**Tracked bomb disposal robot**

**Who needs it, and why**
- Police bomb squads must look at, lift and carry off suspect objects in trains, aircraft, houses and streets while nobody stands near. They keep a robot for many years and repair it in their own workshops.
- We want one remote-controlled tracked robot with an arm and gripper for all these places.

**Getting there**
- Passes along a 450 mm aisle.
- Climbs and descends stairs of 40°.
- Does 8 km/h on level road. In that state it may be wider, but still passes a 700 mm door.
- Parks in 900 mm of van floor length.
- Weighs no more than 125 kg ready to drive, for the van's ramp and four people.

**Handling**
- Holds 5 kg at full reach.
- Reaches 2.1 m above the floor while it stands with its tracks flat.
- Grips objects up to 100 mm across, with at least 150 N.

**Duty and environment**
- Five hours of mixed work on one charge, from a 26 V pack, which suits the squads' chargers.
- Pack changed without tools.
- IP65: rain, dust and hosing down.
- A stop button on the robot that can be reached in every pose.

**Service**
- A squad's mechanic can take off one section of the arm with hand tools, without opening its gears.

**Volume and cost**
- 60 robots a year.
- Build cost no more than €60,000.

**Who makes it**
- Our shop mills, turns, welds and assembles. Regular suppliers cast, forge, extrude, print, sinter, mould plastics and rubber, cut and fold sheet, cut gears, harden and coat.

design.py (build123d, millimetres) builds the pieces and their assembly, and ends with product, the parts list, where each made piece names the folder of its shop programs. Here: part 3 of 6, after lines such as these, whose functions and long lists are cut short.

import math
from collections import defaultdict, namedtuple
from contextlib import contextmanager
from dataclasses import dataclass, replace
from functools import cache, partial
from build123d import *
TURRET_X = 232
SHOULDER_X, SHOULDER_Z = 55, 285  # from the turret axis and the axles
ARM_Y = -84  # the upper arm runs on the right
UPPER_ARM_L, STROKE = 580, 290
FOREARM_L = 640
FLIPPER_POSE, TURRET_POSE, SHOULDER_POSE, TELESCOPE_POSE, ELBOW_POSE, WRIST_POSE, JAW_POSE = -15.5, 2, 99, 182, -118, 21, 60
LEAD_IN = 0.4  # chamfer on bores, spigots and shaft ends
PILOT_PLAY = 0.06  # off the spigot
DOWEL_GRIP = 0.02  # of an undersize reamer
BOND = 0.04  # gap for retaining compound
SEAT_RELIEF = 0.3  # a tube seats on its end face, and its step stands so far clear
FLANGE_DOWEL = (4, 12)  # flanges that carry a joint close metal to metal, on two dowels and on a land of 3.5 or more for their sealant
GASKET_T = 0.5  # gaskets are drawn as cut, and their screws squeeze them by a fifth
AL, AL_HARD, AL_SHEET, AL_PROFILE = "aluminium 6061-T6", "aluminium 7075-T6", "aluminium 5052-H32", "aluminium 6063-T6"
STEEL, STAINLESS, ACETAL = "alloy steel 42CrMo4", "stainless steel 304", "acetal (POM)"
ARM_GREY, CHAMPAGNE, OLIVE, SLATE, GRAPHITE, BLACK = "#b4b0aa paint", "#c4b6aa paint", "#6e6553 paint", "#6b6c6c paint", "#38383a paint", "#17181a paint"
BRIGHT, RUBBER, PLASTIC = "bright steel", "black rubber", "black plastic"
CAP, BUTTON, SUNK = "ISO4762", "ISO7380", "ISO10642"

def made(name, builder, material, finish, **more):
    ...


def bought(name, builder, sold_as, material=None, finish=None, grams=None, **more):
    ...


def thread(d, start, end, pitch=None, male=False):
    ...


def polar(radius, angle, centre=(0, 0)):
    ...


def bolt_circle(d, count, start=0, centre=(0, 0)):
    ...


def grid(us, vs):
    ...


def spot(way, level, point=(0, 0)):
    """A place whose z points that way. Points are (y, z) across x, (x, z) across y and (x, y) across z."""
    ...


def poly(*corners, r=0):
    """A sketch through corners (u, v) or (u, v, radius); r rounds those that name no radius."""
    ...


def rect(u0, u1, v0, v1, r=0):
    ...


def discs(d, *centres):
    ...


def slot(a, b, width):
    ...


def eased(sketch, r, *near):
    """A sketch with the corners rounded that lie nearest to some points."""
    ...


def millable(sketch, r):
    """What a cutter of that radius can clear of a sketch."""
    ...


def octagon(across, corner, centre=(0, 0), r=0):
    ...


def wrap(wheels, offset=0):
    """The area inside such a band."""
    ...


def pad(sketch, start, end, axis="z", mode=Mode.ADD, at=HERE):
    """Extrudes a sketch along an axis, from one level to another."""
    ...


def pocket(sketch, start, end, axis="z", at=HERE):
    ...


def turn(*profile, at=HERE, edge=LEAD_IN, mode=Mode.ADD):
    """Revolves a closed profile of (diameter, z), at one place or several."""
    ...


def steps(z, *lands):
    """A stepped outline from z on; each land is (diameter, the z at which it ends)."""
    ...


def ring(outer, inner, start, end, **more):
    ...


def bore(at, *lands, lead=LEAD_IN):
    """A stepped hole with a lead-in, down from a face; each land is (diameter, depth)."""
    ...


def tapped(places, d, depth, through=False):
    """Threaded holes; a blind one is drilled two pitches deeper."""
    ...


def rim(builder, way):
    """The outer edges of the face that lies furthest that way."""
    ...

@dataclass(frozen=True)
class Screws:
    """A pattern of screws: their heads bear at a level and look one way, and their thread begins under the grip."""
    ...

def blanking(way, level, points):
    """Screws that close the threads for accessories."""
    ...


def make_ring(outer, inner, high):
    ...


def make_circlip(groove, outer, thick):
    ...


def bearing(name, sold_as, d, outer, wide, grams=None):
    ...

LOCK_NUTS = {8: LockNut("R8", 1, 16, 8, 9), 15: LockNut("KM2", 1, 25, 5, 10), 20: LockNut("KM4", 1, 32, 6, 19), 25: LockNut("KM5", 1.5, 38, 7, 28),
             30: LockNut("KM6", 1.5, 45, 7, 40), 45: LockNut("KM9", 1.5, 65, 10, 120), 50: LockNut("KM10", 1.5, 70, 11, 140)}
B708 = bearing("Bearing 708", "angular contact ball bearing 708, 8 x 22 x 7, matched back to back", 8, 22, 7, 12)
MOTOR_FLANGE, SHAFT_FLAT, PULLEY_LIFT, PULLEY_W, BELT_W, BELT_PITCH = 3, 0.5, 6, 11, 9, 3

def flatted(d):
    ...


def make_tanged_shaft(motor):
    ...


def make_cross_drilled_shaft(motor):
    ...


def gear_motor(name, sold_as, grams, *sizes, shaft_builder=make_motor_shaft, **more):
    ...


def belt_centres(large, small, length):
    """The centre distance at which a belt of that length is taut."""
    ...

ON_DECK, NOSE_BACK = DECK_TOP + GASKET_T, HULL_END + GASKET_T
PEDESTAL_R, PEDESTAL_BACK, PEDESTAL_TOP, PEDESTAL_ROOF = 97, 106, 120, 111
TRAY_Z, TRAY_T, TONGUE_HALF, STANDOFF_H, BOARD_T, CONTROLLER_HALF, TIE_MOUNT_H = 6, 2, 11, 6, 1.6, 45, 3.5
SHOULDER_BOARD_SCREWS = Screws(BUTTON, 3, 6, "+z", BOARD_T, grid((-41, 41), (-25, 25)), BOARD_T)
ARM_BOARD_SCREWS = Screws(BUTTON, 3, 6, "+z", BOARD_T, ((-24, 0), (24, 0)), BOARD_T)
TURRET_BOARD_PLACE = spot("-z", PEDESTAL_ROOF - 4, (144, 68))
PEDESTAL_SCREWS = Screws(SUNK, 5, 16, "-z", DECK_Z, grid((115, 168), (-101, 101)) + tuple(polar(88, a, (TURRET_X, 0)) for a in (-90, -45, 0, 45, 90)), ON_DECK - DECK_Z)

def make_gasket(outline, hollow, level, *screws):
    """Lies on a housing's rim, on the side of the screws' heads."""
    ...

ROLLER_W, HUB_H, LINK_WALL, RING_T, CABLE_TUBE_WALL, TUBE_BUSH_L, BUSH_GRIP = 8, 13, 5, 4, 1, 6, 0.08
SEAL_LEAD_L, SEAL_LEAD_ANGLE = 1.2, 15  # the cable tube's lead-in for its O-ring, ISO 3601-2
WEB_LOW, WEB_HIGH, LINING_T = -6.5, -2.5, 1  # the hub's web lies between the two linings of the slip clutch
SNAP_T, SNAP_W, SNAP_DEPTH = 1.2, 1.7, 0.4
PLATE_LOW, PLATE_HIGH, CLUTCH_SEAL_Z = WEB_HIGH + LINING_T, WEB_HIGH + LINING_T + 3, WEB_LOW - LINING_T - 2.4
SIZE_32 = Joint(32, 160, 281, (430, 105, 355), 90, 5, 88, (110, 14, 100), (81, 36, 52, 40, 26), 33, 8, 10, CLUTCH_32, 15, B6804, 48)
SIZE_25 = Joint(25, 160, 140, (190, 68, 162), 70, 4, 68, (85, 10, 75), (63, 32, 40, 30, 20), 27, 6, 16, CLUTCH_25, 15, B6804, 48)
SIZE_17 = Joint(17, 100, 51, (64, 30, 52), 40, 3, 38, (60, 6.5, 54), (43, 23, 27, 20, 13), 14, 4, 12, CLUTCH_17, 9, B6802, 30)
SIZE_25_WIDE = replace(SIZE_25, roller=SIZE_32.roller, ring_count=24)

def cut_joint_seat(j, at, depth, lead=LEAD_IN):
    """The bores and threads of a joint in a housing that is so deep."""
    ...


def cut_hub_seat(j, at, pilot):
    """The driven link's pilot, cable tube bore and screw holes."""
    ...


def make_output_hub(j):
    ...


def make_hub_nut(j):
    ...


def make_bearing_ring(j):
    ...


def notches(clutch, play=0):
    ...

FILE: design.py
def make_clutch_shaft(j):
    flange, top, hollow, d = WEB_LOW - LINING_T, HUB_H - 0.5, j.tube + 0.6, j.clutch.thread
    pitch = LOCK_NUTS[d].pitch
    relief = round(1.6 * pitch, 1)
    boss = [(j.cup[2], flange - 4.5)] if j.cup[2] < j.clutch.d - 6 else []
    with BuildPart() as shaft:
        turn((hollow, -j.drop - 2), *steps(-j.drop - 2, (j.cup[4] - PILOT_PLAY, -j.drop), *boss, (j.clutch.d, flange), (d, PLATE_HIGH), (d - relief, PLATE_HIGH + relief), (d, top)), (hollow, top))
        ring(j.clutch.d + 1, j.seal_d, CLUTCH_SEAL_Z - 1, CLUTCH_SEAL_Z + 1, edge=0, mode=Mode.SUBTRACT)
        bore(Pos(0, 0, top), (j.tube + 1.6, 1.2), lead=0)
        pocket(notches(j.clutch), PLATE_LOW - 0.8, top)
        thread(d, (0, 0, top), (0, 0, PLATE_HIGH + relief), pitch, male=True)
        j.cup_screws.tap(through=None if boss else j.drop + flange)
    return shaft.part


def make_pressure_plate(clutch):
    with BuildPart() as plate:
        pad(discs(clutch.d) - (discs(clutch.thread + 0.4) - notches(clutch, 0.4)), PLATE_LOW, PLATE_HIGH)
    return plate.part


def make_input_cap(j):
    (low, high), seat = j.input_seats, j.bearing.outer
    with BuildPart() as cap:
        turn(*steps(low, (seat + 6, j.cap_z - 4), (j.spline[0] - PILOT_PLAY, j.cap_z)), *steps(j.cap_z, (j.cup[0] + 3, j.cap_z - 1), (seat, low)))
        ring(seat + 2 * SNAP_DEPTH, 0, high - SNAP_T, high, edge=0, mode=Mode.SUBTRACT)
        j.cap_screws.clear()
        j.reader_screws.tap(through=3)
    return cap.part


def make_input_shaft(j):
    low, top, d = j.pulley_z - PULLEY_W, j.snap_levels[1] + 3, j.bearing.bore
    with BuildPart() as shaft:
        turn((j.tube + 2, low), *steps(low, (d, j.input_seats[1] + j.bearing.wide), (d + 2.5, j.cap_z + 0.5), (d, top)), (j.tube + 2, top))
        for level in j.snap_levels:
            ring(d + 1, d - 2 * SNAP_DEPTH, level, level + SNAP_T, edge=0, mode=Mode.SUBTRACT)
        for start, end in ((low, j.pulley_z), (j.cap_z + 0.5, top)):  # flats for the pulley and the wave generator
            pocket(rect(d / 2 - SHAFT_FLAT, d, -d, d), start, end)
    return shaft.part


def make_cable_tube(j):
    inside, length = j.tube - 2 * CABLE_TUBE_WALL, HUB_H + LINK_WALL - j.tube_end
    tip = j.tube - 2 * SEAL_LEAD_L * math.tan(math.radians(SEAL_LEAD_ANGLE))
    with BuildPart() as tube:
        turn((inside, 0), (tip, 0), (j.tube, SEAL_LEAD_L), (j.tube, length), (inside, length), edge=0)
    return tube.part


def make_circular_spline(j):
    with BuildPart() as spline:
        ring(j.spline[0], j.cup[0] + 0.4, j.cap_z, j.cap_z + j.spline[1], edge=0)
        j.cap_screws.clear()
    return spline.part


def make_flexspline(j):
    d, _, boss, _, hole = j.cup
    top = -j.drop
    with BuildPart() as cup:
        turn((hole, top), (boss, top), (boss, top - 0.5), (d - 4, top - 0.5), (d, top - 2.5), (d, j.cap_z), (d - 1.6, j.cap_z), (d - 1.6, top - 3), (d - 5, top - 1.3), (boss, top - 1.3), (boss, top - 3), (hole, top - 3), edge=0)
        j.cup_screws.clear()
    return cup.part


def make_wave_generator(j):
    with BuildPart() as plug:
        pad(discs(j.cup[0] - 2) - flatted(j.bearing.bore + BOND), j.cap_z + 0.5, j.cap_z + j.spline[1])
    return plug.part


def make_angle_reader(j):
    r = j.reader_r
    with BuildPart() as reader:
        pad(rect(-r - 2.5, -r + 3.5, -10.5, 10.5, 2), j.cap_z - 6.5, j.cap_z - 4)
        pad(rect(-r - 2.5, -r + 3.5, -4, 4), j.tube_end, j.cap_z - 4)
        pad(rect(-r, -j.tube / 2 - 4.5, -4, 4), j.tube_end, j.tube_end + 4)
        j.reader_screws.clear()
    return reader.part


def make_magnet_ring(tube):
    """The four fingers of its hub clip onto the cable tube."""
    with BuildPart() as magnet:
        ring(tube + 8, tube, 0, 4, edge=0)
        pocket(discs(tube + 2.4) - discs(tube + 1) + discs(1.6, *bolt_circle(tube + 0.5, 4)), 0, 3)
    return magnet.part


ROLLERS, OUTPUTS = {}, {SIZE_25_WIDE: ("Turret hub", "Hub nut 32", "Turret bearing ring")}
made("Turret hub", partial(make_output_hub, SIZE_25_WIDE), AL_HARD, "aluminium")
made("Turret bearing ring", partial(make_bearing_ring, SIZE_25_WIDE), AL_HARD, "aluminium")
for j in (SIZE_32, SIZE_25, SIZE_17):
    ROLLERS[j.roller] = bearing(f"Crossed roller {j.roller}", f"full-complement crossed roller bearing {j.roller} x {j.roller + 16} x {ROLLER_W}", j.roller, j.roller + 16, ROLLER_W, 1.5 * j.roller)
    OUTPUTS[j] = f"Output hub {j.size}", f"Hub nut {j.size}", f"Bearing ring {j.size}"
    reducer = f"strain wave reducer, high-torque hollow cup set {j.size}, {j.ratio} to 1, {j.mean_torque} N m mean torque"
    made(f"Output hub {j.size}", partial(make_output_hub, j), AL_HARD, "aluminium")
    made(f"Hub nut {j.size}", partial(make_hub_nut, j), AL_HARD, "aluminium")
    made(f"Bearing ring {j.size}", partial(make_bearing_ring, j), AL_HARD, CHAMPAGNE)
    made(f"Clutch shaft {j.size}", partial(make_clutch_shaft, j), STEEL, BRIGHT)
    made(f"Pressure plate {j.size}", partial(make_pressure_plate, j.clutch), "steel C45", BRIGHT)
    made(f"Input cap {j.size}", partial(make_input_cap, j), AL, "aluminium")
    made(f"Input shaft {j.size}", partial(make_input_shaft, j), STEEL, BRIGHT)
    made(f"Cable tube {j.size}", partial(make_cable_tube, j), "phenolic laminate", "brown plastic")
    bought(f"Circular spline {j.size}", partial(make_circular_spline, j), reducer, "cast iron", "grey steel", j.grams[0])
    bought(f"Flexspline {j.size}", partial(make_flexspline, j), reducer, "alloy steel", BRIGHT, j.grams[1])
    bought(f"Wave generator {j.size}", partial(make_wave_generator, j), reducer, "bearing steel", BRIGHT, j.grams[2])
    bought(f"Clutch lining {j.size}", partial(make_ring, j.clutch.d, j.clutch.lining_bore, LINING_T), f"sintered friction disc {j.clutch.d} x {LINING_T}", "sintered bronze", "bronze", j.size // 2 - 5)
    bought(f"Angle reader {j.size}", partial(make_angle_reader, j), "absolute magnetic encoder reader on its bracket, 3.3 V, with lead", "PA6", PLASTIC, 8)
    bought(f"Magnet ring {j.tube}", partial(make_magnet_ring, j.tube), f"magnet ring for an absolute encoder on a spring clip hub, bore {j.tube}", "steel", "blackened steel", 5)
    for kind, size, inside in (("external", j.bearing.bore, j.bearing.bore - 2 * SNAP_DEPTH), ("internal", j.bearing.outer, j.bearing.outer + 2 * (SNAP_DEPTH - SNAP_W))):
        bought(f"Snap ring {size}", partial(make_circlip, inside, inside + 2 * SNAP_W, SNAP_T), f"{kind} snap ring without lugs, {size} x {SNAP_T}", "spring steel", "blackened steel", 1, flexible=True)
    bought(f"Tube bush {j.tube}", partial(make_ring, j.tube + 2 + BUSH_GRIP, j.tube + 0.06, TUBE_BUSH_L), f"polymer plain bearing {j.tube} x {j.tube + 2} x {TUBE_BUSH_L}", "PA6", PLASTIC, 0.4)

SHOULDER_MOTOR_ANGLE, ELBOW_MOTOR_ANGLE = 150, 17  # where they lie about their joints

# Gear motors, with the teeth of their pulleys and the length of their belts
Drive = namedtuple("Drive", "joint motor teeth belt")
TURRET_DRIVE = Drive(SIZE_25_WIDE, gear_motor("Turret motor", "flat brushless motor 60 mm, 24 V 90 W, 2600 rpm, 0.33 N m, spring brake, encoder", 380, 60, 30, 6, belt_angle=0, tail=((50, -24),)), 16, 270)
SHOULDER_DRIVE = Drive(SIZE_32, gear_motor("Shoulder motor", "brushless planetary gear motor 52 mm, 24 V 150 W, 3.7 to 1, 1700 rpm, 0.7 N m, spring brake, encoder", 720, 52, 74, 6, belt_angle=-SHOULDER_MOTOR_ANGLE), 15, 300)
ELBOW_DRIVE = Drive(SIZE_25, gear_motor("Elbow motor", "brushless planetary gear motor 42 mm, 24 V 90 W, 3 to 1, 2100 rpm, 0.35 N m, spring brake, encoder", 430, 42, 66, 6, (0, -150), belt_angle=-ELBOW_MOTOR_ANGLE), 16, 249)
ROLL_DRIVE = Drive(SIZE_17, gear_motor("Roll motor", "brushless planetary gear motor 32 mm, 24 V 40 W, 3.7 to 1, 1700 rpm, 0.2 N m, spring brake, encoder", 240, 32, 66, 6, belt_angle=0), 14, 123)
WRIST_DRIVE = Drive(SIZE_17, ROLL_DRIVE.motor, 14, 366)
# The telescope's motor is 87 long: gearhead 32, flat motor 26, brake 19, encoder 10. The jaws' is 64: gearhead 36, flat motor 19, encoder 9, which lies in the slip ring's hollow.
TELESCOPE_MOTOR = gear_motor("Telescope motor", "brushless planetary gear motor 32 x 87, 24 V 60 W, 10 to 1, 630 rpm, 0.7 N m, spring brake, multi-turn encoder", 290, 32, 64, 6, reach=37, nose=((26, 23),))
SPIN_MOTOR = gear_motor("Spin motor", "brushless planetary gear motor 26 mm, 24 V 20 W, 150 to 1, 46 rpm, 3 N m, spring brake, encoder, cross-drilled shaft", 170, 26, 68, 8, (70, -70),
                        tail=((22, -33),), shaft_builder=make_cross_drilled_shaft)
JAW_MOTOR = gear_motor("Jaw motor", "brushless planetary gear motor 26 x 64, 24 V 20 W, 150 to 1, 46 rpm, 3 N m, multi-turn encoder, JST SH socket", 160, 26, 61, 8, reach=10, tail=((15, -52), (21, -33)),
                       shaft_builder=make_tanged_shaft)


def centres(drive):
    return belt_centres(drive.joint.teeth, drive.teeth, drive.belt)


def floor_depth(j):
    """From the housing's face to the floor that the motor sits on."""
    return -j.pulley_z - PULLEY_LIFT


def cut_dowel_holes(level, points, pressed):
    """For the two dowels that locate a flange across x. They are pressed into the piece behind it."""
    d, length = FLANGE_DOWEL
    fit, depth = (d - DOWEL_GRIP, length / 2) if pressed else (d + DOWEL_GRIP, length / 2 + 0.5)
    bore([spot("+x" if pressed else "-x", level, p) for p in points], (fit, depth), (d - 0.2, depth + 1))


def board_bosses(place, high):
    pad(discs(7, *ARM_BOARD_SCREWS.points), -high, 0, at=place)
    ARM_BOARD_SCREWS.tap(place)


# ======================================================================================================
# Turret and shoulder, from the turret axis at axle height
# ======================================================================================================
FLANGE_D, FLANGE_TOP, TURRET_Z, TURRET_BARREL, TURRET_LOW = 188, 128, 156, 101, 92
NECK_LOW, NECK_D, NECK_SPIGOT, TURRET_SEAT = 137, 96, 80, SIZE_25_WIDE.roller + 31
BARREL_R, HOUSING_BACK, HOUSING_TOP, HOUSING_RIGHT, HOUSING_LEFT, COVER_FACE = 68, -120, 378, -45, 62, 105
HOUSING_LOW = SHOULDER_Z - BARREL_R
SHOULDER_AT = (SHOULDER_X, SHOULDER_Z)
AERIAL_PORT, AERIAL_AT, AERIAL_TOP = (48, 248), (-138, 84), 610
TURRET_JOINT = Pos(0, 0, TURRET_Z) * Rot(0, 0, 180)
TURRET_MOTOR_PLACE = spot("-z", TURRET_Z - floor_depth(SIZE_25), (TURRET_X - centres(TURRET_DRIVE), 0))
SHOULDER_JOINT = spot("-y", HOUSING_RIGHT, SHOULDER_AT) * Rot(0, 0, SHOULDER_MOTOR_ANGLE)
SHOULDER_FLOOR = HOUSING_RIGHT + floor_depth(SIZE_32)
SHOULDER_MOTOR_PLACE = spot("+y", SHOULDER_FLOOR, polar(centres(SHOULDER_DRIVE), SHOULDER_MOTOR_ANGLE, SHOULDER_AT))
SHOULDER_BOARD_PLACE = spot("+y", HOUSING_RIGHT + 10, (-63, 259))
SLOPE_X, SLOPE_ANGLE, SLOPE_L = -2, 40, 50
GPS_PLACE = Pos(SLOPE_X, 8, HOUSING_TOP) * Rot(0, SLOPE_ANGLE, 0) * Pos(21, 0) * Rot(0, 0, 90)
VENT_PLACE = Pos(SLOPE_X, 84, HOUSING_TOP) * Rot(0, SLOPE_ANGLE, 0) * Pos(26, 0, -7)  # the telescope breathes through it
GPS_LEAD, PORT_LEAD = Pos(31.5, 0), Pos(0, 23)
PORT_PLACE = Pos(SHOULDER_X, 10, SHOULDER_Z) * Rot(0, 48, 0) * Pos(0, 0, BARREL_R)
FLANGE_SCREWS = Screws(SUNK, 5, 16, "+z", FLANGE_TOP, bolt_circle(173, 8), FLANGE_TOP - PEDESTAL_TOP)
FLANGE_BLANKS = Screws(CAP, 3, 6, "+z", FLANGE_TOP, FLANGE_SCREWS.points[1::2], 0)
NECK_SCREWS, NECK_SCREW_TURNS = Screws(SUNK, 5, 16, "+x", NECK_D / 2 - 0.5, ((0, HOUSING_LOW - 10),), 7.5), [Rot(0, 0, a) for a in range(30, 360, 60)]
SHOULDER_COVER_SCREWS = Screws(CAP, 3, 10, "+y", HOUSING_LEFT + 4, (*[polar(BARREL_R - 3.5, a, SHOULDER_AT) for a in (-60, 0, 70)], (-8, 374.5), (-54, 374.5), (-100, 374.5), (-116.5, 300), (-106, 220.5), (-50, 220.5)), 4)
GPS_SCREWS = Screws(BUTTON, 3, 10, "+z", 6, grid((-30, 30), (-13, 13)), 6)
PORT_SCREWS = Screws(CAP, 3, 8, "+z", 4, grid((0,), (-18, 18)), 4)
RADIO_SCREWS = Screws(BUTTON, 3, 10, "-y", HOUSING_RIGHT, grid((-106, -67), (298, 352)), 4)
HOUSING_BLANKS, PEDESTAL_BLANKS = blanking("-y", HOUSING_RIGHT, grid((-58, -8), (352, 298))), blanking("+z", PEDESTAL_TOP, grid((140,), (-94, 94)))
SHOE_SCREWS, SHOULDER_SHOE = Screws(SUNK, 3, 12, "+z", 8, grid((-18, 18), (0,)), 8), Pos(-48, 24, HOUSING_TOP)


def pedestal_outline():
    return wrap([((TURRET_X, 0), PEDESTAL_R), ((165, 104), 6), ((PEDESTAL_BACK + 3, 107), 3), ((PEDESTAL_BACK + 3, -107), 3), ((165, -104), 6)])


def pedestal_hollow():
    walls = wrap([((TURRET_X, 0), PEDESTAL_R - 6), ((165, 103), 1), ((111, 103), 1), ((111, -103), 1), ((165, -103), 1)])
    return millable(walls - discs(14, *PEDESTAL_SCREWS.points), 10.5)


def make_pedestal():
    axis, (encoder_d, encoder_end) = (TURRET_X, 0), TURRET_DRIVE.motor.tail[0]
    with BuildPart() as pedestal:
        pad(pedestal_outline(), ON_DECK, PEDESTAL_TOP)
        pocket(pedestal_hollow(), ON_DECK, PEDESTAL_ROOF)
        pad(discs(7.4, *TURRET_DRIVE.motor.ears), TURRET_MOTOR_PLACE.position.Z - PEDESTAL_ROOF, 0, at=TURRET_MOTOR_PLACE)
        pocket(TURRET_DRIVE.motor.slotted(encoder_d + 1), -TURRET_DRIVE.motor.length - 1, encoder_end, at=TURRET_MOTOR_PLACE)  # only the encoder reaches into the roof
        TURRET_DRIVE.motor.screws.tap(TURRET_MOTOR_PLACE)
        board_bosses(TURRET_BOARD_PLACE, 4)
        PEDESTAL_SCREWS.tap()
        bore(spot("+z", PEDESTAL_TOP, axis), (TURRET_BARREL + PILOT_PLAY, PEDESTAL_TOP - PEDESTAL_ROOF))
        FLANGE_SCREWS.tap(Pos(TURRET_X, 0) * Rot(0, 0, 22.5), through=PEDESTAL_TOP - PEDESTAL_ROOF)
        PEDESTAL_BLANKS.tap(through=PEDESTAL_TOP - PEDESTAL_ROOF)
    return pedestal.part


def make_turret_flange():
    with BuildPart() as flange:
        turn((0, TURRET_LOW), *steps(TURRET_LOW, (TURRET_BARREL, PEDESTAL_TOP), (FLANGE_D, FLANGE_TOP), (160, FLANGE_TOP + 3), (154, NECK_LOW - 1), (TURRET_SEAT, TURRET_Z)), (0, TURRET_Z))
        pocket(discs(144) - discs(TURRET_BARREL), PEDESTAL_TOP, NECK_LOW - 7)
        cut_joint_seat(SIZE_25_WIDE, TURRET_JOINT, TURRET_Z - TURRET_LOW)
        FLANGE_SCREWS.clear(Rot(0, 0, 22.5))
        FLANGE_BLANKS.tap(through=FLANGE_TOP - PEDESTAL_TOP)
    return flange.part


def make_turret_neck():
    skirt, floor = TURRET_Z + RING_T + 1, TURRET_Z + HUB_H + LINK_WALL
    with BuildPart() as neck:
        turn((0, skirt), (TURRET_SEAT + 2, skirt), (TURRET_SEAT + 2, NECK_LOW), (136, NECK_LOW), (136, 154), (108, 182), (NECK_D, 184), (NECK_D, HOUSING_LOW), (NECK_SPIGOT, HOUSING_LOW), (NECK_SPIGOT, floor), (0, floor))
        cut_hub_seat(SIZE_25_WIDE, TURRET_JOINT, HUB_H - RING_T - 1)
        NECK_SCREWS.clear(NECK_SCREW_TURNS, sunk=1, beyond=0.5)
    return neck.part


def shoulder_outline(inset, r):
    back, top, low = HOUSING_BACK + inset, HOUSING_TOP - inset, HOUSING_LOW + inset
    brow = (SLOPE_X - inset * math.tan(math.radians(SLOPE_ANGLE / 2)), top)
    foot = polar(SLOPE_L, -SLOPE_ANGLE, brow)
    outline = poly((SHOULDER_X, low), (back, low, r), (back, top, r + 6), (*brow, r), foot, SHOULDER_AT) + discs(2 * (BARREL_R - inset), SHOULDER_AT)
    return eased(outline, 10.3, foot)  # where the slope meets the barrel


def make_shoulder_housing():
    bay = poly((-113, 225), (16, 225), (-8, 266), (-8, 298), (-46, 298, 5), (-46, 309, 5), (6, 309), (6, 362.5), (-113, 362.5, 10.5), r=14.5)  # for the board, the radio and the motor
    posts = sorted((round(p.position.X), round(p.position.Z)) for p in SHOULDER_BOARD_SCREWS.places(SHOULDER_BOARD_PLACE))
    ledges = [slot(post, polar(22, angle, post), 7) for post, angle in zip(posts, (225, 180, 270, 45))]
    with BuildPart() as housing:
        pad(shoulder_outline(0, 8), HOUSING_RIGHT, HOUSING_LEFT, "y")
        turn((0, HOUSING_LOW - 20), (NECK_SPIGOT - PILOT_PLAY, HOUSING_LOW - 20), (NECK_SPIGOT - PILOT_PLAY, HOUSING_LOW, 0), (0, HOUSING_LOW))
        pocket(shoulder_outline(7, 8.5), SHOULDER_FLOOR, HOUSING_LEFT, "y")
        pocket(bay, SHOULDER_BOARD_PLACE.position.Y, SHOULDER_FLOOR, "y")
        pocket(millable(bay - ledges, 10.3), HOUSING_RIGHT + 4, SHOULDER_BOARD_PLACE.position.Y, "y")
        bore(spot("-z", HOUSING_LOW - 20), (58, 20), (22, 42))
        cut_joint_seat(SIZE_32, SHOULDER_JOINT, floor_depth(SIZE_32))
        SHOULDER_DRIVE.motor.screws.tap(SHOULDER_MOTOR_PLACE)
        SHOULDER_BOARD_SCREWS.tap(SHOULDER_BOARD_PLACE)
        bore(spot("-x", HOUSING_BACK, AERIAL_PORT), (12.2, 7), lead=0)
        NECK_SCREWS.tap(NECK_SCREW_TURNS, through=11.5)
        SHOULDER_COVER_SCREWS.tap()
        bore([GPS_PLACE * GPS_LEAD, PORT_PLACE * PORT_LEAD], (5, 15), lead=0)
        GPS_SCREWS.tap(GPS_PLACE)
        PORT_SCREWS.tap(PORT_PLACE)
        SHOE_SCREWS.tap(SHOULDER_SHOE)
        RADIO_SCREWS.clear()
        *open_threads, blind_thread = HOUSING_BLANKS.places()
        tapped(open_threads, HOUSING_BLANKS.d, 4, through=True)
        tapped([blind_thread], HOUSING_BLANKS.d, HOUSING_BLANKS.length + 1)
    return housing.part


def make_shoulder_cover():
    with BuildPart() as cover:
        pad(shoulder_outline(7, 8.5), HOUSING_LEFT + GASKET_T, COVER_FACE, "y")
        chamfer(rim(cover, "+y"), 3)
        pad(shoulder_outline(0, 8), HOUSING_LEFT + GASKET_T, HOUSING_LEFT + 4, "y")
        pocket(shoulder_outline(10, 8.5), HOUSING_LEFT, COVER_FACE - 3, "y")
        bore(VENT_PLACE, (12.2, 3), lead=0)
        SHOULDER_COVER_SCREWS.clear()
    return cover.part


def make_shoulder_fender():
    with BuildPart() as fender:
        pad(slot((-48, 246), (-6, 229), 20), HOUSING_RIGHT - 4, HOUSING_RIGHT, "y")
    return fender.part


def make_camera_shoe():
    with BuildPart() as shoe:
        pad(poly((-28, -14), (20, -14), (30, 0), (20, 14), (-28, 14), r=2), 0, 4)
        pad(poly((-28, -19), (22, -19), (35, 0), (22, 19), (-28, 19), r=2), 4, 8)
        SHOE_SCREWS.clear()
    return shoe.part


def make_gps_aerial():
    with BuildPart() as aerial:
        pad(rect(-35, 35, -18, 18, 5), 0, 6)
        GPS_SCREWS.clear()
    return aerial.part


def make_accessory_port():
    barrels = grid((-15, 15), (9,))
    with BuildPart() as port:
        pad(rect(-20, 20, -6, 4) + discs(22, *barrels) - discs(2 * BARREL_R, (0, -BARREL_R)), -28, 28, "y")
        pocket(discs(13, *barrels), 18, 28, "y")
        PORT_SCREWS.clear(beyond=1)
    return port.part


def make_radio():
    with BuildPart() as radio:
        pad(rect(-110, -63, 294, 356, 3), HOUSING_RIGHT + 4, HOUSING_RIGHT + 40, "y")
        RADIO_SCREWS.tap()
    return radio.part


def make_vent():
    with BuildPart() as vent:
        turn((0, -8), (12, -8), (12, 0), (17, 0), (17, 6, 1.5), (0, 6))
        thread(12, (0, 0, -8), (0, 0, -1), 1, male=True)
    return vent.part


def make_aerial():
    y, z = AERIAL_PORT
    with BuildPart() as aerial:
        pad(discs(12, AERIAL_PORT), HOUSING_BACK, HOUSING_BACK + 11, "x")
        thread(12, (HOUSING_BACK + 11, y, z), (HOUSING_BACK + 4, y, z), 1, male=True)
        pad(poly((HOUSING_BACK, y - 10), (HOUSING_BACK, y + 12), (AERIAL_AT[0] + 10, AERIAL_AT[1] + 10), (AERIAL_AT[0] - 10, AERIAL_AT[1] + 10), (AERIAL_AT[0] - 10, y - 10), r=2), z - 10, z + 10)
        turn((0, z), *steps(z, (16, z + 40), (10, 440), (15, 460), (14, AERIAL_TOP - 6)), (9, AERIAL_TOP), (0, AERIAL_TOP), at=Pos(*AERIAL_AT))
    return aerial.part


made("Pedestal", make_pedestal, AL, BLACK)

made("Pedestal gasket", partial(make_gasket, pedestal_outline, pedestal_hollow, ON_DECK, PEDESTAL_SCREWS), "rubber EPDM", RUBBER)
made("Turret flange", make_turret_flange, AL, CHAMPAGNE)
made("Turret neck", make_turret_neck, AL, BLACK)
made("Shoulder housing", make_shoulder_housing, AL, BLACK)
made("Shoulder cover", make_shoulder_cover, AL, CHAMPAGNE)
made("Shoulder fender", make_shoulder_fender, "rubber NBR", RUBBER)
made("Camera shoe", make_camera_shoe, AL, ARM_GREY)
bought("GPS aerial", make_gps_aerial, "flat sealed GNSS aerial 70 x 36, with coaxial lead", "ABS", PLASTIC, 30)
bought("Accessory port", make_accessory_port, "sealed twin accessory socket block", "PA6", PLASTIC, 70)
bought("Radio", make_radio, "mesh radio and GNSS module 24 V 8 W with CAN and a switch with three 100BASE-T1 ports", "aluminium", GRAPHITE, 110)
bought("Aerial", make_aerial, "rod aerial on an angled bulkhead foot, 360 long", "ABS", "#b9aea6 plastic", 120)
bought("Vent", make_vent, "membrane vent M12, IP67, 8 l/min", "PA6", PLASTIC, 3)

# ======================================================================================================
# Upper arm, from the shoulder axis; its head and outer tube, from the elbow axis
# ======================================================================================================
BLOCK_HALF, BLOCK_TOP, BLOCK_LEFT, BLOCK_RIGHT, LID_T = 55, 68, -51, -116, 3
BLOCK_HOLLOW = [((0, 0), 49), ((52, -24), 9), ((52, 24), 9)]
# The foot's flange carries 221 N m at full reach, with about 110 MPa in the fillet at its root, and 350 N m when the shoulder's clutch slips
FOOT_TOP, FOOT_FILLET, SEAT_TOP, SPIGOT_TOP, FOOT_RECESS = 80, 1.5, 126, 146, 7
INNER_TUBE, OUTER_TUBE = (52, 12, 3), (68, 16, 3)  # across, corner, wall
INNER_END, OUTER_START, OUTER_END = 521, -497, -58
TUBE_STOCK = 0.4  # is milled off each flat of a tube's end, so that it fits its spigot or socket whatever the extrusion's size
PAD_L, PAD_W, PAD_T = 74, 24, 4.9  # faced to suit each lot of tubes, for 0.1 of play a side
PAD_LAND, PAD_RELIEF = 24, 0.5  # the pads bear only at their far ends, 124 apart at full stroke, where their relieved tails meet
INSERT_D, WIPER_GRIP, PUSH_TUBE_D = 4, 0.3, 23
SCREW_AT, BALL_LEAD, BALL_END, NUT_X, NUT_L = (ARM_Y, 0), 4, 546, 220, 45
# The cable is coiled round the screw, between the foot and the nut. The inner tube guides it, and keeps it 4 mm off the thread
COIL_D, COIL_CABLE, GLAND_D, GLAND_H, CARRIER_T = 42, 6.5, 8, 6, 6
COIL_AT, AIR_WAY = polar(20.5, 135, SCREW_AT), polar(20.5, -45, SCREW_AT)
BALL_START, BALL_LOCK = 110, SPIGOT_TOP - 2 * B708.wide - LOCK_NUTS[B708.bore].high
HEAD_R, HEAD_START, HEAD_LEFT, HEAD_RIGHT, HEAD_FLOOR, HEAD_BULGE = 46, -128, -47.5, -121, -50, 4
HEAD_HOLLOW = [((0, 0), 38.5), ((HEAD_FLOOR + 9, 29), 9), ((HEAD_FLOOR + 9, -29), 9)]
ARM_AXIS = Pos(0, ARM_Y, 0)
FOUR_SIDES = [Rot(a, 0, 0) for a in range(0, 360, 90)]
ARM_SIDES = [ARM_AXIS * side for side in FOUR_SIDES]
INNER_PAD_X, OUTER_PAD_X = UPPER_ARM_L + OUTER_END - PAD_L / 2, OUTER_END - 1.5 * PAD_L - STROKE
SHOULDER_HUB = spot("-y", HOUSING_RIGHT)
TELESCOPE_MOTOR_PLACE = spot("+x", BLOCK_TOP + FOOT_RECESS - MOTOR_FLANGE, SCREW_AT) * Rot(0, 0, 90)
TELESCOPE_MOTOR_SCREWS = Screws(CAP, 3, 8, "-z", 0, TELESCOPE_MOTOR.ears, MOTOR_FLANGE)
BLOCK_LID_SCREWS = Screws(BUTTON, 3, 8, "-y", BLOCK_RIGHT - LID_T, bolt_circle(105, 8, 22.5)[2:6] + grid((42,), (-49.5, 49.5)), LID_T)
BLOCK_LID_BLANKS = blanking("-y", BLOCK_RIGHT - LID_T, grid((-14, 36), (-22, 22)))
FOOT_WASHER = (12, 6.4, 1.6)
FOOT_SCREWS = Screws(CAP, 6, 25, "+x", FOOT_TOP + FOOT_WASHER[2], grid((ARM_Y - 14, ARM_Y + 14), (-41, 41)), FOOT_TOP + FOOT_WASHER[2] - BLOCK_TOP)
THRUST_SCREWS = Screws(BUTTON, 3, 10, "+x", SPIGOT_TOP + 3, grid((ARM_Y - 16, ARM_Y + 16), (SCREW_AT[1],)), 3)
INNER_TUBE_SCREWS = Screws(SUNK, 3, 8, "+z", INNER_TUBE[0] / 2, grid((90, 108), (-7, 7)), INNER_TUBE[2] - TUBE_STOCK)
INNER_PAD_SCREWS = Screws(SUNK, 3, 6, "+z", INNER_TUBE[0] / 2 + 3, grid((-22, 22), (0,)), 3)
OUTER_PAD_SCREWS = Screws(BUTTON, 3, 6, "+z", OUTER_TUBE[0] / 2, grid((-22, 22), (0,)), OUTER_TUBE[2])
GUARD_T = 4.5
GUARD_SCREWS = Screws(SUNK, 3, 12, "+z", OUTER_TUBE[0] / 2 + GUARD_T, OUTER_PAD_SCREWS.points, OUTER_TUBE[2] + GUARD_T)
HEAD_SCREWS = Screws(CAP, 3, 10, "+z", OUTER_TUBE[0] / 2 + 7, grid((-114, -74), (-12, 12)), 7 + TUBE_STOCK)
HEAD_LID_SCREWS = Screws(SUNK, 3, 8, "-y", HEAD_RIGHT - LID_T, (polar(42, 35), polar(42, -35), *grid((-12, -62, -122), (-42, 42))), LID_T)


def tube_section(across, corner, wall, centre=(0, 0)):
    return octagon(across, corner, centre) - tube_bore(across, corner, wall, centre)


def bore_sizes(across, corner, wall):
    return across - 2 * wall, corner - 0.6 * wall


def tube_bore(across, corner, wall, centre=(0, 0), play=0, r=0):
    return octagon(*bore_sizes(across, corner, wall + play / 2), centre, r)


def tube_seat(across, corner, wall, centre=(0, 0), play=0):
    """The milled bore in a tube's end, or with play its spigot."""
    return tube_bore(across, corner, wall - TUBE_STOCK, centre, play, 4.2)


def tube_neck(centre=(0, 0), play=0):
    """The outer tube's milled end, or with play its socket."""
    return tube_bore(*OUTER_TUBE[:2], TUBE_STOCK, centre, -play, 8.3)


def block_outline():
    a, b = BLOCK_HALF, 25
    return poly((BLOCK_TOP, -a, 0), (BLOCK_TOP, a, 0), (-b, a), (-a, b), (-a, -b), (-b, -a), r=48)


def make_shoulder_block():
    wall = HOUSING_RIGHT - HUB_H - LINK_WALL
    with BuildPart() as block:
        pad(block_outline(), BLOCK_RIGHT, BLOCK_LEFT, "y")
        pocket(wrap(BLOCK_HOLLOW), BLOCK_RIGHT, wall, "y")
        pocket(rect(ARM_Y - 25, ARM_Y + 25, -23, 23, 6.5), BLOCK_TOP - 14, BLOCK_TOP, "x")
        cut_hub_seat(SIZE_32, SHOULDER_HUB, BLOCK_LEFT - wall - LINK_WALL)
        BLOCK_LID_SCREWS.tap()
        FOOT_SCREWS.tap()
    return block.part


def make_lid(outline, inside, screws, edge=1, blanks=None):
    with BuildPart() as lid:
        pad(outline(), inside - LID_T, inside - GASKET_T, "y")
        chamfer(rim(lid, "-y"), edge)
        screws.clear()
        if blanks:
            blanks.tap(through=LID_T - GASKET_T)
    return lid.part


def make_arm_foot():
    (nose_d, nose_end), = TELESCOPE_MOTOR.nose
    with BuildPart() as foot:
        pad(rect(BLOCK_RIGHT - LID_T, BLOCK_LEFT, -BLOCK_HALF, BLOCK_HALF, 3), BLOCK_TOP, FOOT_TOP, "x")
        pad(tube_seat(*INNER_TUBE, SCREW_AT, PILOT_PLAY), FOOT_TOP, SEAT_TOP - SEAT_RELIEF, "x")
        fillet(foot.faces().filter_by(Plane.YZ).sort_by(Axis.X)[1].inner_wires()[0].edges(), FOOT_FILLET)
        pad(tube_bore(*INNER_TUBE, SCREW_AT, 1, 4.2), SEAT_TOP - SEAT_RELIEF, SPIGOT_TOP, "x")
        chamfer(rim(foot, "+x"), LEAD_IN)
        bore(spot("+x", SPIGOT_TOP, SCREW_AT), (B708.outer, 2 * B708.wide), (19, SPIGOT_TOP - BLOCK_TOP))
        pocket(discs(TELESCOPE_MOTOR.d + 0.5) + slot(*TELESCOPE_MOTOR.ears, 8.5), MOTOR_FLANGE - FOOT_RECESS, MOTOR_FLANGE, at=TELESCOPE_MOTOR_PLACE)
        pocket(discs(nose_d + 0.1), MOTOR_FLANGE, nose_end + 1, at=TELESCOPE_MOTOR_PLACE)
        pocket(slot(COIL_AT, AIR_WAY, 8.5), BLOCK_TOP, BLOCK_TOP + FOOT_RECESS, "x")
        pocket(discs(GLAND_D, COIL_AT) + discs(6, AIR_WAY), BLOCK_TOP, SPIGOT_TOP, "x")
        FOOT_SCREWS.clear()
        pocket(discs(5, *grid((BALL_START - 5.5, BALL_START + 5.5), (ARM_Y + 5,))), -INNER_TUBE[0] / 2, SCREW_AT[1])  # for the key of the coupling's screws
        THRUST_SCREWS.tap()
        TELESCOPE_MOTOR_SCREWS.tap(TELESCOPE_MOTOR_PLACE)
        INNER_TUBE_SCREWS.tap(ARM_SIDES[1::2])
    return foot.part


def make_thrust_plate():
    left, right = THRUST_SCREWS.points
    with BuildPart() as plate:
        pad(wrap([(left, 4.5), (SCREW_AT, 14.5), (right, 4.5), (SCREW_AT, 14.5)]) - discs(17, SCREW_AT) - discs(3.4, left, right), SPIGOT_TOP, THRUST_SCREWS.level, "x")
    return plate.part


def make_inner_tube():
    with BuildPart() as tube:
        pad(tube_section(*INNER_TUBE), FOOT_TOP, INNER_END, "x")
        pocket(tube_seat(*INNER_TUBE), FOOT_TOP, SEAT_TOP, "x")
        chamfer(tube.faces().sort_by(Axis.X)[0].inner_wires()[0].edges(), FOOT_FILLET)
        INNER_TUBE_SCREWS.clear(FOUR_SIDES[1::2])
        INNER_PAD_SCREWS.tap([side * Pos(INNER_PAD_X, 0) for side in FOUR_SIDES], through=INNER_TUBE[2])
    return tube.part


def make_outer_tube():
    with BuildPart() as tube:
        pad(tube_section(*OUTER_TUBE), OUTER_START, OUTER_END, "x")
        pocket(discs(2 * OUTER_TUBE[0]) - tube_neck(), HEAD_START - SEAT_RELIEF, OUTER_END, "x")
        OUTER_PAD_SCREWS.clear([side * Pos(OUTER_PAD_X, 0) for side in FOUR_SIDES])
        HEAD_SCREWS.tap(FOUR_SIDES[::2], through=OUTER_TUBE[2] - TUBE_STOCK)
    return tube.part


def make_inner_pad():
    top = INNER_TUBE[0] / 2 + PAD_T
    with BuildPart() as guide:
        pad(rect(-PAD_L / 2, PAD_L / 2, -PAD_W / 2, PAD_W / 2, 3), top - PAD_T, top)
        pocket(rect(-PAD_L, PAD_L / 2 - PAD_LAND, -PAD_W, PAD_W), top - PAD_RELIEF, top)
        INNER_PAD_SCREWS.clear(sunk=2)
    return guide.part


def make_outer_pad():
    top = OUTER_TUBE[0] / 2 - OUTER_TUBE[2]
    with BuildPart() as guide:
        pad(rect(-PAD_L / 2, PAD_L / 2, -PAD_W / 2, PAD_W / 2, 3), top - PAD_T, top)
        pocket(rect(PAD_LAND - PAD_L / 2, PAD_L, -PAD_W, PAD_W), top - PAD_T, top - PAD_T + PAD_RELIEF)
        pocket(discs(INSERT_D, *OUTER_PAD_SCREWS.points), top - PAD_T, top)
    return guide.part


def make_insert():
    with BuildPart() as insert:
        ring(INSERT_D, OUTER_PAD_SCREWS.d, -4, 0, edge=0)
    return insert.part


def make_tube_guard():
    with BuildPart() as guard:
        pad(rect(-38, 77, -16, 16, 6), OUTER_TUBE[0] / 2, GUARD_SCREWS.level)
        chamfer(rim(guard, "+z"), 2)
        GUARD_SCREWS.clear()
    return guard.part


def make_wiper():
    with BuildPart() as wiper:
        pad(octagon(*OUTER_TUBE[:2], r=1) - tube_bore(*INNER_TUBE[:2], WIPER_GRIP), OUTER_START - 2, OUTER_START, "x")
    return wiper.part


def make_ball_screw():
    with BuildPart() as screw:
        turn((0, BALL_START), *steps(BALL_START, (TELESCOPE_MOTOR.shaft, BALL_LOCK - 1), (B708.bore, SPIGOT_TOP), (12, BALL_END)), (0, BALL_END))
        thread(B708.bore, (0, 0, BALL_LOCK - 1), (0, 0, SPIGOT_TOP - 2 * B708.wide + 2), 1, male=True)
    return screw.part


def make_ball_nut():
    with BuildPart() as nut:
        turn((26, 0), (26, NUT_L), *steps(NUT_L, (20, NUT_L - 11), (12.2, 0)))
        thread(20, (0, 0, NUT_L), (0, 0, NUT_L - 11), 1)
    return nut.part


def make_coupling():
    with BuildPart() as coupling:
        ring(16, TELESCOPE_MOTOR.shaft, BALL_START - 11, BALL_START + 11)
    return coupling.part


def make_push_tube():
    length = UPPER_ARM_L + OUTER_END - NUT_X - NUT_L
    with BuildPart() as tube:
        turn((15, -10), *steps(-10, (20, -2), (18.5, 0), (PUSH_TUBE_D, length), (20, length + 5), (18.5, length + 7.5), (20, length + 14)), (15, length + 14))
        thread(20, (0, 0, -10), (0, 0, -2), 1, male=True)
        thread(20, (0, 0, length + 14), (0, 0, length + 7.5), 1, male=True)
    return tube.part


def make_coil_end(length):
    with BuildPart() as end:
        turn((0, -length), *steps(-length, (GLAND_D - BOND, 0), (GLAND_D + 0.6, GLAND_H)), (0, GLAND_H))
    return end.part


def make_cable_carrier():
    with BuildPart() as carrier:
        pad(tube_bore(*INNER_TUBE, SCREW_AT, 2, 3) - discs(26.1, SCREW_AT) - slot(COIL_AT, polar(10, 135, COIL_AT), GLAND_D), 0, CARRIER_T, "x")
    return carrier.part


def head_outline():
    return wrap([((0, 0), HEAD_R), ((HEAD_START + 2, HEAD_R - 2), 2), ((HEAD_START + 2, 2 - HEAD_R), 2)])


def make_arm_head():
    wall = ELBOW_RIGHT - HUB_H - LINK_WALL
    with BuildPart() as head:
        pad(head_outline(), HEAD_RIGHT, HEAD_LEFT, "y")
        pocket(wrap(HEAD_HOLLOW), HEAD_RIGHT, wall, "y")
        pocket(tube_neck((ARM_Y, 0), PILOT_PLAY), HEAD_START, OUTER_END, "x")
        bore(spot("-x", OUTER_END, SCREW_AT), (20.1, HEAD_FLOOR - OUTER_END), lead=0)
        bore(spot("-x", OUTER_END, COIL_AT), (GLAND_D + 0.2, HEAD_FLOOR - OUTER_END), lead=0)
        cut_hub_seat(SIZE_25, spot("-y", ELBOW_RIGHT), HEAD_LEFT - wall - LINK_WALL)
        HEAD_SCREWS.clear(ARM_SIDES[::2], sunk=6)
        HEAD_LID_SCREWS.tap()
    return head.part


def head_bulge(inset=0, r=0):
    half = [(HEAD_START + 6 + inset, 20 - inset), (0, 31 - inset), (24 - inset, 19 - 0.6 * inset)]
    return poly(*half, *[(x, -z) for x, z in half[::-1]], r=r)


def make_arm_head_lid():
    plate, face = make_lid(head_outline, HEAD_RIGHT, HEAD_LID_SCREWS, LEAD_IN), HEAD_RIGHT - LID_T
    with BuildPart() as lid:
        add(plate)
        pad(head_bulge(r=5), face - HEAD_BULGE, face, "y")
        chamfer(rim(lid, "-y"), 3)
        pocket(head_bulge(5, 6.5), face - HEAD_BULGE + 2, HEAD_RIGHT, "y")
    return lid.part


made("Shoulder block", make_shoulder_block, AL_HARD, CHAMPAGNE)
made("Shoulder block lid", partial(make_lid, block_outline, BLOCK_RIGHT, BLOCK_LID_SCREWS, blanks=BLOCK_LID_BLANKS), AL, CHAMPAGNE)
made("Arm foot", make_arm_foot, AL_HARD, CHAMPAGNE)
made("Thrust plate", make_thrust_plate, STAINLESS, "stainless steel")
made("Inner tube", make_inner_tube, AL_PROFILE, "aluminium")
made("Outer tube", make_outer_tube, AL_PROFILE, ARM_GREY)
made("Inner pad", make_inner_pad, ACETAL, "white plastic")
made("Outer pad", make_outer_pad, ACETAL, "white plastic")
made("Tube guard", make_tube_guard, AL, ARM_GREY)
made("Wiper", make_wiper, "rubber NBR", RUBBER)
made("Push tube", make_push_tube, AL, "aluminium")
made("Cable carrier", make_cable_carrier, AL, "aluminium")
made("Arm head", make_arm_head, AL, ARM_GREY)
made("Arm head lid", make_arm_head_lid, AL, ARM_GREY)
BALL_SCREW = "ball screw and cylindrical nut 12 x 4, thread 404 long, 8.8 kN"
COIL_START, COIL_END = SPIGOT_TOP + GLAND_H, NUT_X + TELESCOPE_POSE - GLAND_H
bought("Ball screw", make_ball_screw, BALL_SCREW, "bearing steel", BRIGHT, 340)
bought("Ball nut", make_ball_nut, BALL_SCREW, "bearing steel", "grey steel", 110)
bought("Foot washer", partial(make_ring, *FOOT_WASHER), "ISO7089 M6", finish="stainless steel")
bought("Pad insert", make_insert, "INSERT M3x4")
bought("Coupling", make_coupling, "rigid clamp coupling 6 to 6, 16 x 22", "aluminium", "aluminium", 11)
bought("Coiled cable", partial(make_ring, COIL_D, COIL_D - 2 * COIL_CABLE, COIL_END - COIL_START),
       "coiled cable 6.5 mm, extra-fine 4 x 0.5 + 2 x 0.14 mm2, a CAN pair and a screened 100 ohm pair, PUR, 9 turns, coil 42 x 60, stretches to 380, with stripped tails", "TPU", RUBBER, 90)
bought("Foot gland", partial(make_coil_end, SPIGOT_TOP - BLOCK_TOP), "strain relief sleeve 8 x 84, moulded on the cable's tail", "PA6", PLASTIC, 2)
bought("Head gland", partial(make_coil_end, UPPER_ARM_L + HEAD_FLOOR - NUT_X), "stiff strain relief sleeve 8 x 316, moulded on the cable's tail", "PA6", PLASTIC, 7)

# ======================================================================================================
# Elbow and forearm, from the elbow axis
# ======================================================================================================
ELBOW_R, ELBOW_FRONT, ELBOW_RIGHT, ELBOW_LEFT, ELBOW_COVER = 51, 120, -43, 42, 68
ROLL_X, ROLL_D, NECK_BASE = 187, 72, 144
FOREARM_TUBE, TUBE_START, TUBE_STOP, SPIGOT_L, SEAT_L = (62, 15, 2.5), ROLL_X + HUB_H + LINK_WALL, 398, 40, 40.5
END_X, WRIST_R, END_RIGHT = 500, 36, -40
SIDE_BACK, SIDE_Y, SIDE_LID, SIDE_FACE, WRIST_Y = 480, 48, 84, 92, 9
ELBOW_JOINT = spot("-y", ELBOW_RIGHT) * Rot(0, 0, ELBOW_MOTOR_ANGLE)
ELBOW_FLOOR = ELBOW_RIGHT + floor_depth(SIZE_25)
ELBOW_MOTOR_PLACE = spot("+y", ELBOW_FLOOR, polar(centres(ELBOW_DRIVE), ELBOW_MOTOR_ANGLE))
ELBOW_BOARD_PLACE = spot("+y", ELBOW_FLOOR + 4, (72, -20.5))
ELBOW_SHOE = Pos(74, -14, ELBOW_R)
ROLL_JOINT = spot("+x", ROLL_X) * Rot(0, 0, -90)
ROLL_MOTOR_AT, ROLL_LEAD_ANGLE = (0, -centres(ROLL_DRIVE)), 42
ROLL_MOTOR_PLACE = spot("+x", ELBOW_FRONT, ROLL_MOTOR_AT) * Rot(0, 0, 90)
WRIST_JOINT = spot("-y", WRIST_Y, (FOREARM_L, 0)) * Rot(0, 0, 180)
SIDE_FLOOR = WRIST_Y + floor_depth(SIZE_17)
WRIST_MOTOR_PLACE = spot("+y", SIDE_FLOOR, (FOREARM_L - centres(WRIST_DRIVE), 0))
WRIST_BOARD_PLACE = spot("-y", SIDE_Y - 12, (440, 0))
WRIST_CABLE_WAY = (515, -18)
ELBOW_COVER_SCREWS = Screws(CAP, 3, 8, "+y", ELBOW_LEFT + 3, (polar(47.7, 145), polar(47.7, 215), *grid((15, 100), (-47.7, 47.7))), 3)
ELBOW_BLANK = blanking("+y", ELBOW_COVER - 2, ((-4, 16),))
ROLL_MOTOR_SCREWS = Screws(CAP, 3, 8, "-z", 0, ROLL_DRIVE.motor.ears, MOTOR_FLANGE)
ROLL_NECK_SCREWS = Screws(CAP, 5, 20, "+x", ELBOW_FRONT + 12, grid((-33, 33), (-39, 39)), 12)
ROLL_NECK_DOWELS = ((-35, 29.5), (34, -28))
FOREARM_SCREWS = Screws(SUNK, 3, 8, "+z", FOREARM_TUBE[0] / 2, ((-12, 0), (12, 0)), FOREARM_TUBE[2] - TUBE_STOCK)
FOREARM_SCREW_ROWS = [[side * Pos(x, 0) for side in FOUR_SIDES] for x in (TUBE_START + SPIGOT_L / 2, TUBE_STOP - SPIGOT_L / 2)]
FOREARM_BLANKS = blanking("+z", FOREARM_TUBE[0] / 2, grid((275, 335), (0,)))
END_LID_SCREWS = Screws(SUNK, 3, 8, "-y", END_RIGHT - LID_T, (polar(32, 0, (END_X, 0)), *grid((TUBE_STOP + 22, END_X - 8), (-32, 32))), LID_T)
SIDE_SCREWS = Screws(BUTTON, 4, 12, "+y", SIDE_FLOOR, ((466, -17), (466, 17), (512, 18), (524, 0)), SIDE_FLOOR - SIDE_Y)
SIDE_LID_SCREWS = Screws(CAP, 3, 10, "+y", SIDE_FACE - 3.5, (polar(33, 180, (SIDE_BACK, 0)), polar(33, 0, (FOREARM_L, 0)), *grid((484, 535, 585, 636), (-33, 33))), SIDE_FACE - 3.5 - SIDE_LID)


def elbow_outline(inset, front, r):
    half = ELBOW_R - inset
    return wrap([((0, 0), half), ((front - r, r - half), r), ((front - r, half - r), r)])


def make_elbow_block():
    with BuildPart() as block:
        pad(elbow_outline(0, ELBOW_FRONT, 1), ELBOW_RIGHT, ELBOW_LEFT, "y")
        pocket(elbow_outline(6.5, ELBOW_FRONT - 9, 5.5), ELBOW_FLOOR, ELBOW_LEFT, "y")
        pocket(rect(100, ELBOW_FRONT - 9, -26, 10, 5.2) + rect(92, ELBOW_FRONT - 9, -10, 10, 5.2), -8, ELBOW_FLOOR, "y")  # cable way to the roll joint
        for top, start in ((-3, ELBOW_R + 2), (25, 101)):  # hollow under and before the motor
            pocket(rect(ELBOW_RIGHT + 4, ELBOW_FLOOR - 4, -32, top, 8.3), start, ELBOW_FRONT, "x")
        cut_joint_seat(SIZE_25, ELBOW_JOINT, floor_depth(SIZE_25))
        ELBOW_DRIVE.motor.cut_seat(ELBOW_MOTOR_PLACE)
        ELBOW_DRIVE.motor.screws.tap(ELBOW_MOTOR_PLACE)
        ROLL_DRIVE.motor.cut_seat(ROLL_MOTOR_PLACE)
        pocket(slot(*ROLL_DRIVE.motor.ears, 10.5), -4, 0, at=ROLL_MOTOR_PLACE)  # the roll motor comes in on the neck, with its screws and its lead
        pocket(slot(ROLL_MOTOR_AT, polar(16, ROLL_LEAD_ANGLE, ROLL_MOTOR_AT), 10.5), ELBOW_FRONT - 12, ELBOW_FRONT, "x")
        board_bosses(ELBOW_BOARD_PLACE, 4)
        ELBOW_COVER_SCREWS.tap()
        tapped(ROLL_NECK_SCREWS.places(down=ROLL_NECK_SCREWS.grip), ROLL_NECK_SCREWS.d, 11)
        cut_dowel_holes(ELBOW_FRONT, ROLL_NECK_DOWELS, pressed=True)
        SHOE_SCREWS.tap(ELBOW_SHOE)
    return block.part


def make_elbow_cover():
    with BuildPart() as cover:
        pad(elbow_outline(7, ELBOW_FRONT - 6, 9), ELBOW_LEFT + GASKET_T, ELBOW_COVER, "y")
        chamfer(rim(cover, "+y"), 2)
        pad(elbow_outline(0, ELBOW_FRONT, 1), ELBOW_LEFT + GASKET_T, ELBOW_LEFT + 3, "y")
        pocket(elbow_outline(9.5, ELBOW_FRONT - 8.5, 6.5), ELBOW_LEFT, ELBOW_COVER - 2, "y")
        pad(discs(14, *ELBOW_BLANK.points), ELBOW_COVER - 6, ELBOW_COVER, "y")
        bore(ELBOW_BLANK.places(down=-2), (9, 2), lead=0)
        ELBOW_BLANK.tap(through=4)
        pocket(slot((58, -4), (66, -4), 10), ELBOW_COVER - 0.8, ELBOW_COVER, "y")
        ELBOW_COVER_SCREWS.clear()
    return cover.part


def make_roll_neck():
    half = [((0, 0), 30.5), ((28, 2), 9), ((28, 15), 9), ((14, 36), 9)]  # of the hollow
    with BuildPart() as neck:
        pad(rect(ELBOW_RIGHT, ELBOW_LEFT, -ELBOW_R, ELBOW_R, 8), ELBOW_FRONT, NECK_BASE, "x")
        chamfer(rim(neck, "+x"), 3)
        pad(discs(ROLL_D), NECK_BASE, ROLL_X, "x")
        pocket(rect(-25, 25, ROLL_MOTOR_AT[1] - 17.5, 0, 8.5), ELBOW_FRONT, ELBOW_FRONT + MOTOR_FLANGE, "x")
        pocket(wrap([(ROLL_MOTOR_AT, 10), *half, *[((-y, z), r) for (y, z), r in half[::-1]]]), ELBOW_FRONT, ELBOW_FRONT + 19, "x")
        cut_dowel_holes(ELBOW_FRONT, ROLL_NECK_DOWELS, pressed=False)
        ROLL_MOTOR_SCREWS.tap(ROLL_MOTOR_PLACE)
        cut_joint_seat(SIZE_17, ROLL_JOINT, ROLL_X - ELBOW_FRONT - 19)
        ROLL_NECK_SCREWS.clear(sunk=13)
    return neck.part


def make_forearm_collar():
    with BuildPart() as collar:
        turn((0, ROLL_X + RING_T + 1), (ROLL_D, ROLL_X + RING_T + 1), (ROLL_D, TUBE_START, 0), (0, TUBE_START), at=spot("+x", 0))
        pad(tube_seat(*FOREARM_TUBE, play=PILOT_PLAY), TUBE_START, TUBE_START + SPIGOT_L, "x")
        chamfer(rim(collar, "+x"), LEAD_IN)
        bore(spot("+x", TUBE_START + SPIGOT_L), (48, SPIGOT_L))
        cut_hub_seat(SIZE_17, ROLL_JOINT, HUB_H - RING_T - 1)
        FOREARM_SCREWS.tap(FOREARM_SCREW_ROWS[0], through=6)
    return collar.part


def make_forearm_tube():
    with BuildPart() as tube:
        pad(tube_section(*FOREARM_TUBE), TUBE_START, TUBE_STOP, "x")
        for start in (TUBE_START, TUBE_STOP - SEAT_L):
            pocket(tube_seat(*FOREARM_TUBE), start, start + SEAT_L, "x")
        FOREARM_SCREWS.clear(sum(FOREARM_SCREW_ROWS, []))
        FOREARM_BLANKS.tap(through=FOREARM_TUBE[2])
    return tube.part


def end_outline(inset=0, r=3):
    half, back = WRIST_R - inset, TUBE_STOP + inset + r
    return wrap([((END_X, 0), half), ((back, half - r), r), ((back, r - half), r)])


def end_hollow(*ribs):
    walls = end_outline(4) & rect(TUBE_STOP + 7, FOREARM_L, -WRIST_R, WRIST_R)
    return millable(walls - [discs(7, *END_LID_SCREWS.points), *ribs], 8.3)


def make_forearm_end():
    motor, boss = WRIST_DRIVE.motor, ARM_BOARD_SCREWS.places(WRIST_BOARD_PLACE, BOARD_T)[0].position
    with BuildPart() as end:
        pad(end_outline(), END_RIGHT, SIDE_Y, "y")
        chamfer(rim(end, "+y"), 2)
        pad(tube_seat(*FOREARM_TUBE, play=PILOT_PLAY), TUBE_STOP - SPIGOT_L, TUBE_STOP, "x")
        chamfer(rim(end, "-x"), LEAD_IN)
        pocket(end_hollow(), END_RIGHT, boss.Y, "y")
        pocket(end_hollow(slot((TUBE_STOP, 0), (boss.X, 0), 7)), boss.Y, SIDE_Y - 8, "y")
        bore(spot("-x", TUBE_STOP - SPIGOT_L), (48, SPIGOT_L), (30, SPIGOT_L + 8))
        motor.cut_seat(WRIST_MOTOR_PLACE, 14)
        pocket(discs(3.4, *motor.ears), -14, 0, at=WRIST_MOTOR_PLACE)
        pocket(discs(14, WRIST_CABLE_WAY), SIDE_Y - 8, SIDE_Y, "y")
        board_bosses(WRIST_BOARD_PLACE, 4)
        FOREARM_SCREWS.tap(FOREARM_SCREW_ROWS[1], through=6)
        END_LID_SCREWS.tap()
        SIDE_SCREWS.tap(through=8)
    return end.part


def side_outline(inset=0):
    return slot((SIDE_BACK, 0), (FOREARM_L, 0), 2 * (WRIST_R - inset))


def make_wrist_housing():
    with BuildPart() as housing:
        pad(side_outline(), SIDE_Y, SIDE_LID, "y")
        pad(discs(2 * WRIST_R, (FOREARM_L, 0)), WRIST_Y, SIDE_Y, "y")
        pocket(side_outline(5.5), SIDE_FLOOR, SIDE_LID, "y")
        cut_joint_seat(SIZE_17, WRIST_JOINT, floor_depth(SIZE_17), lead=0)
        WRIST_DRIVE.motor.cut_seat(WRIST_MOTOR_PLACE, SIDE_FLOOR - SIDE_Y)
        WRIST_DRIVE.motor.screws.tap(WRIST_MOTOR_PLACE, through=SIDE_FLOOR - SIDE_Y)
        pocket(discs(14, WRIST_CABLE_WAY), SIDE_Y, SIDE_FLOOR, "y")
        SIDE_SCREWS.clear()
        SIDE_LID_SCREWS.tap()
    return housing.part
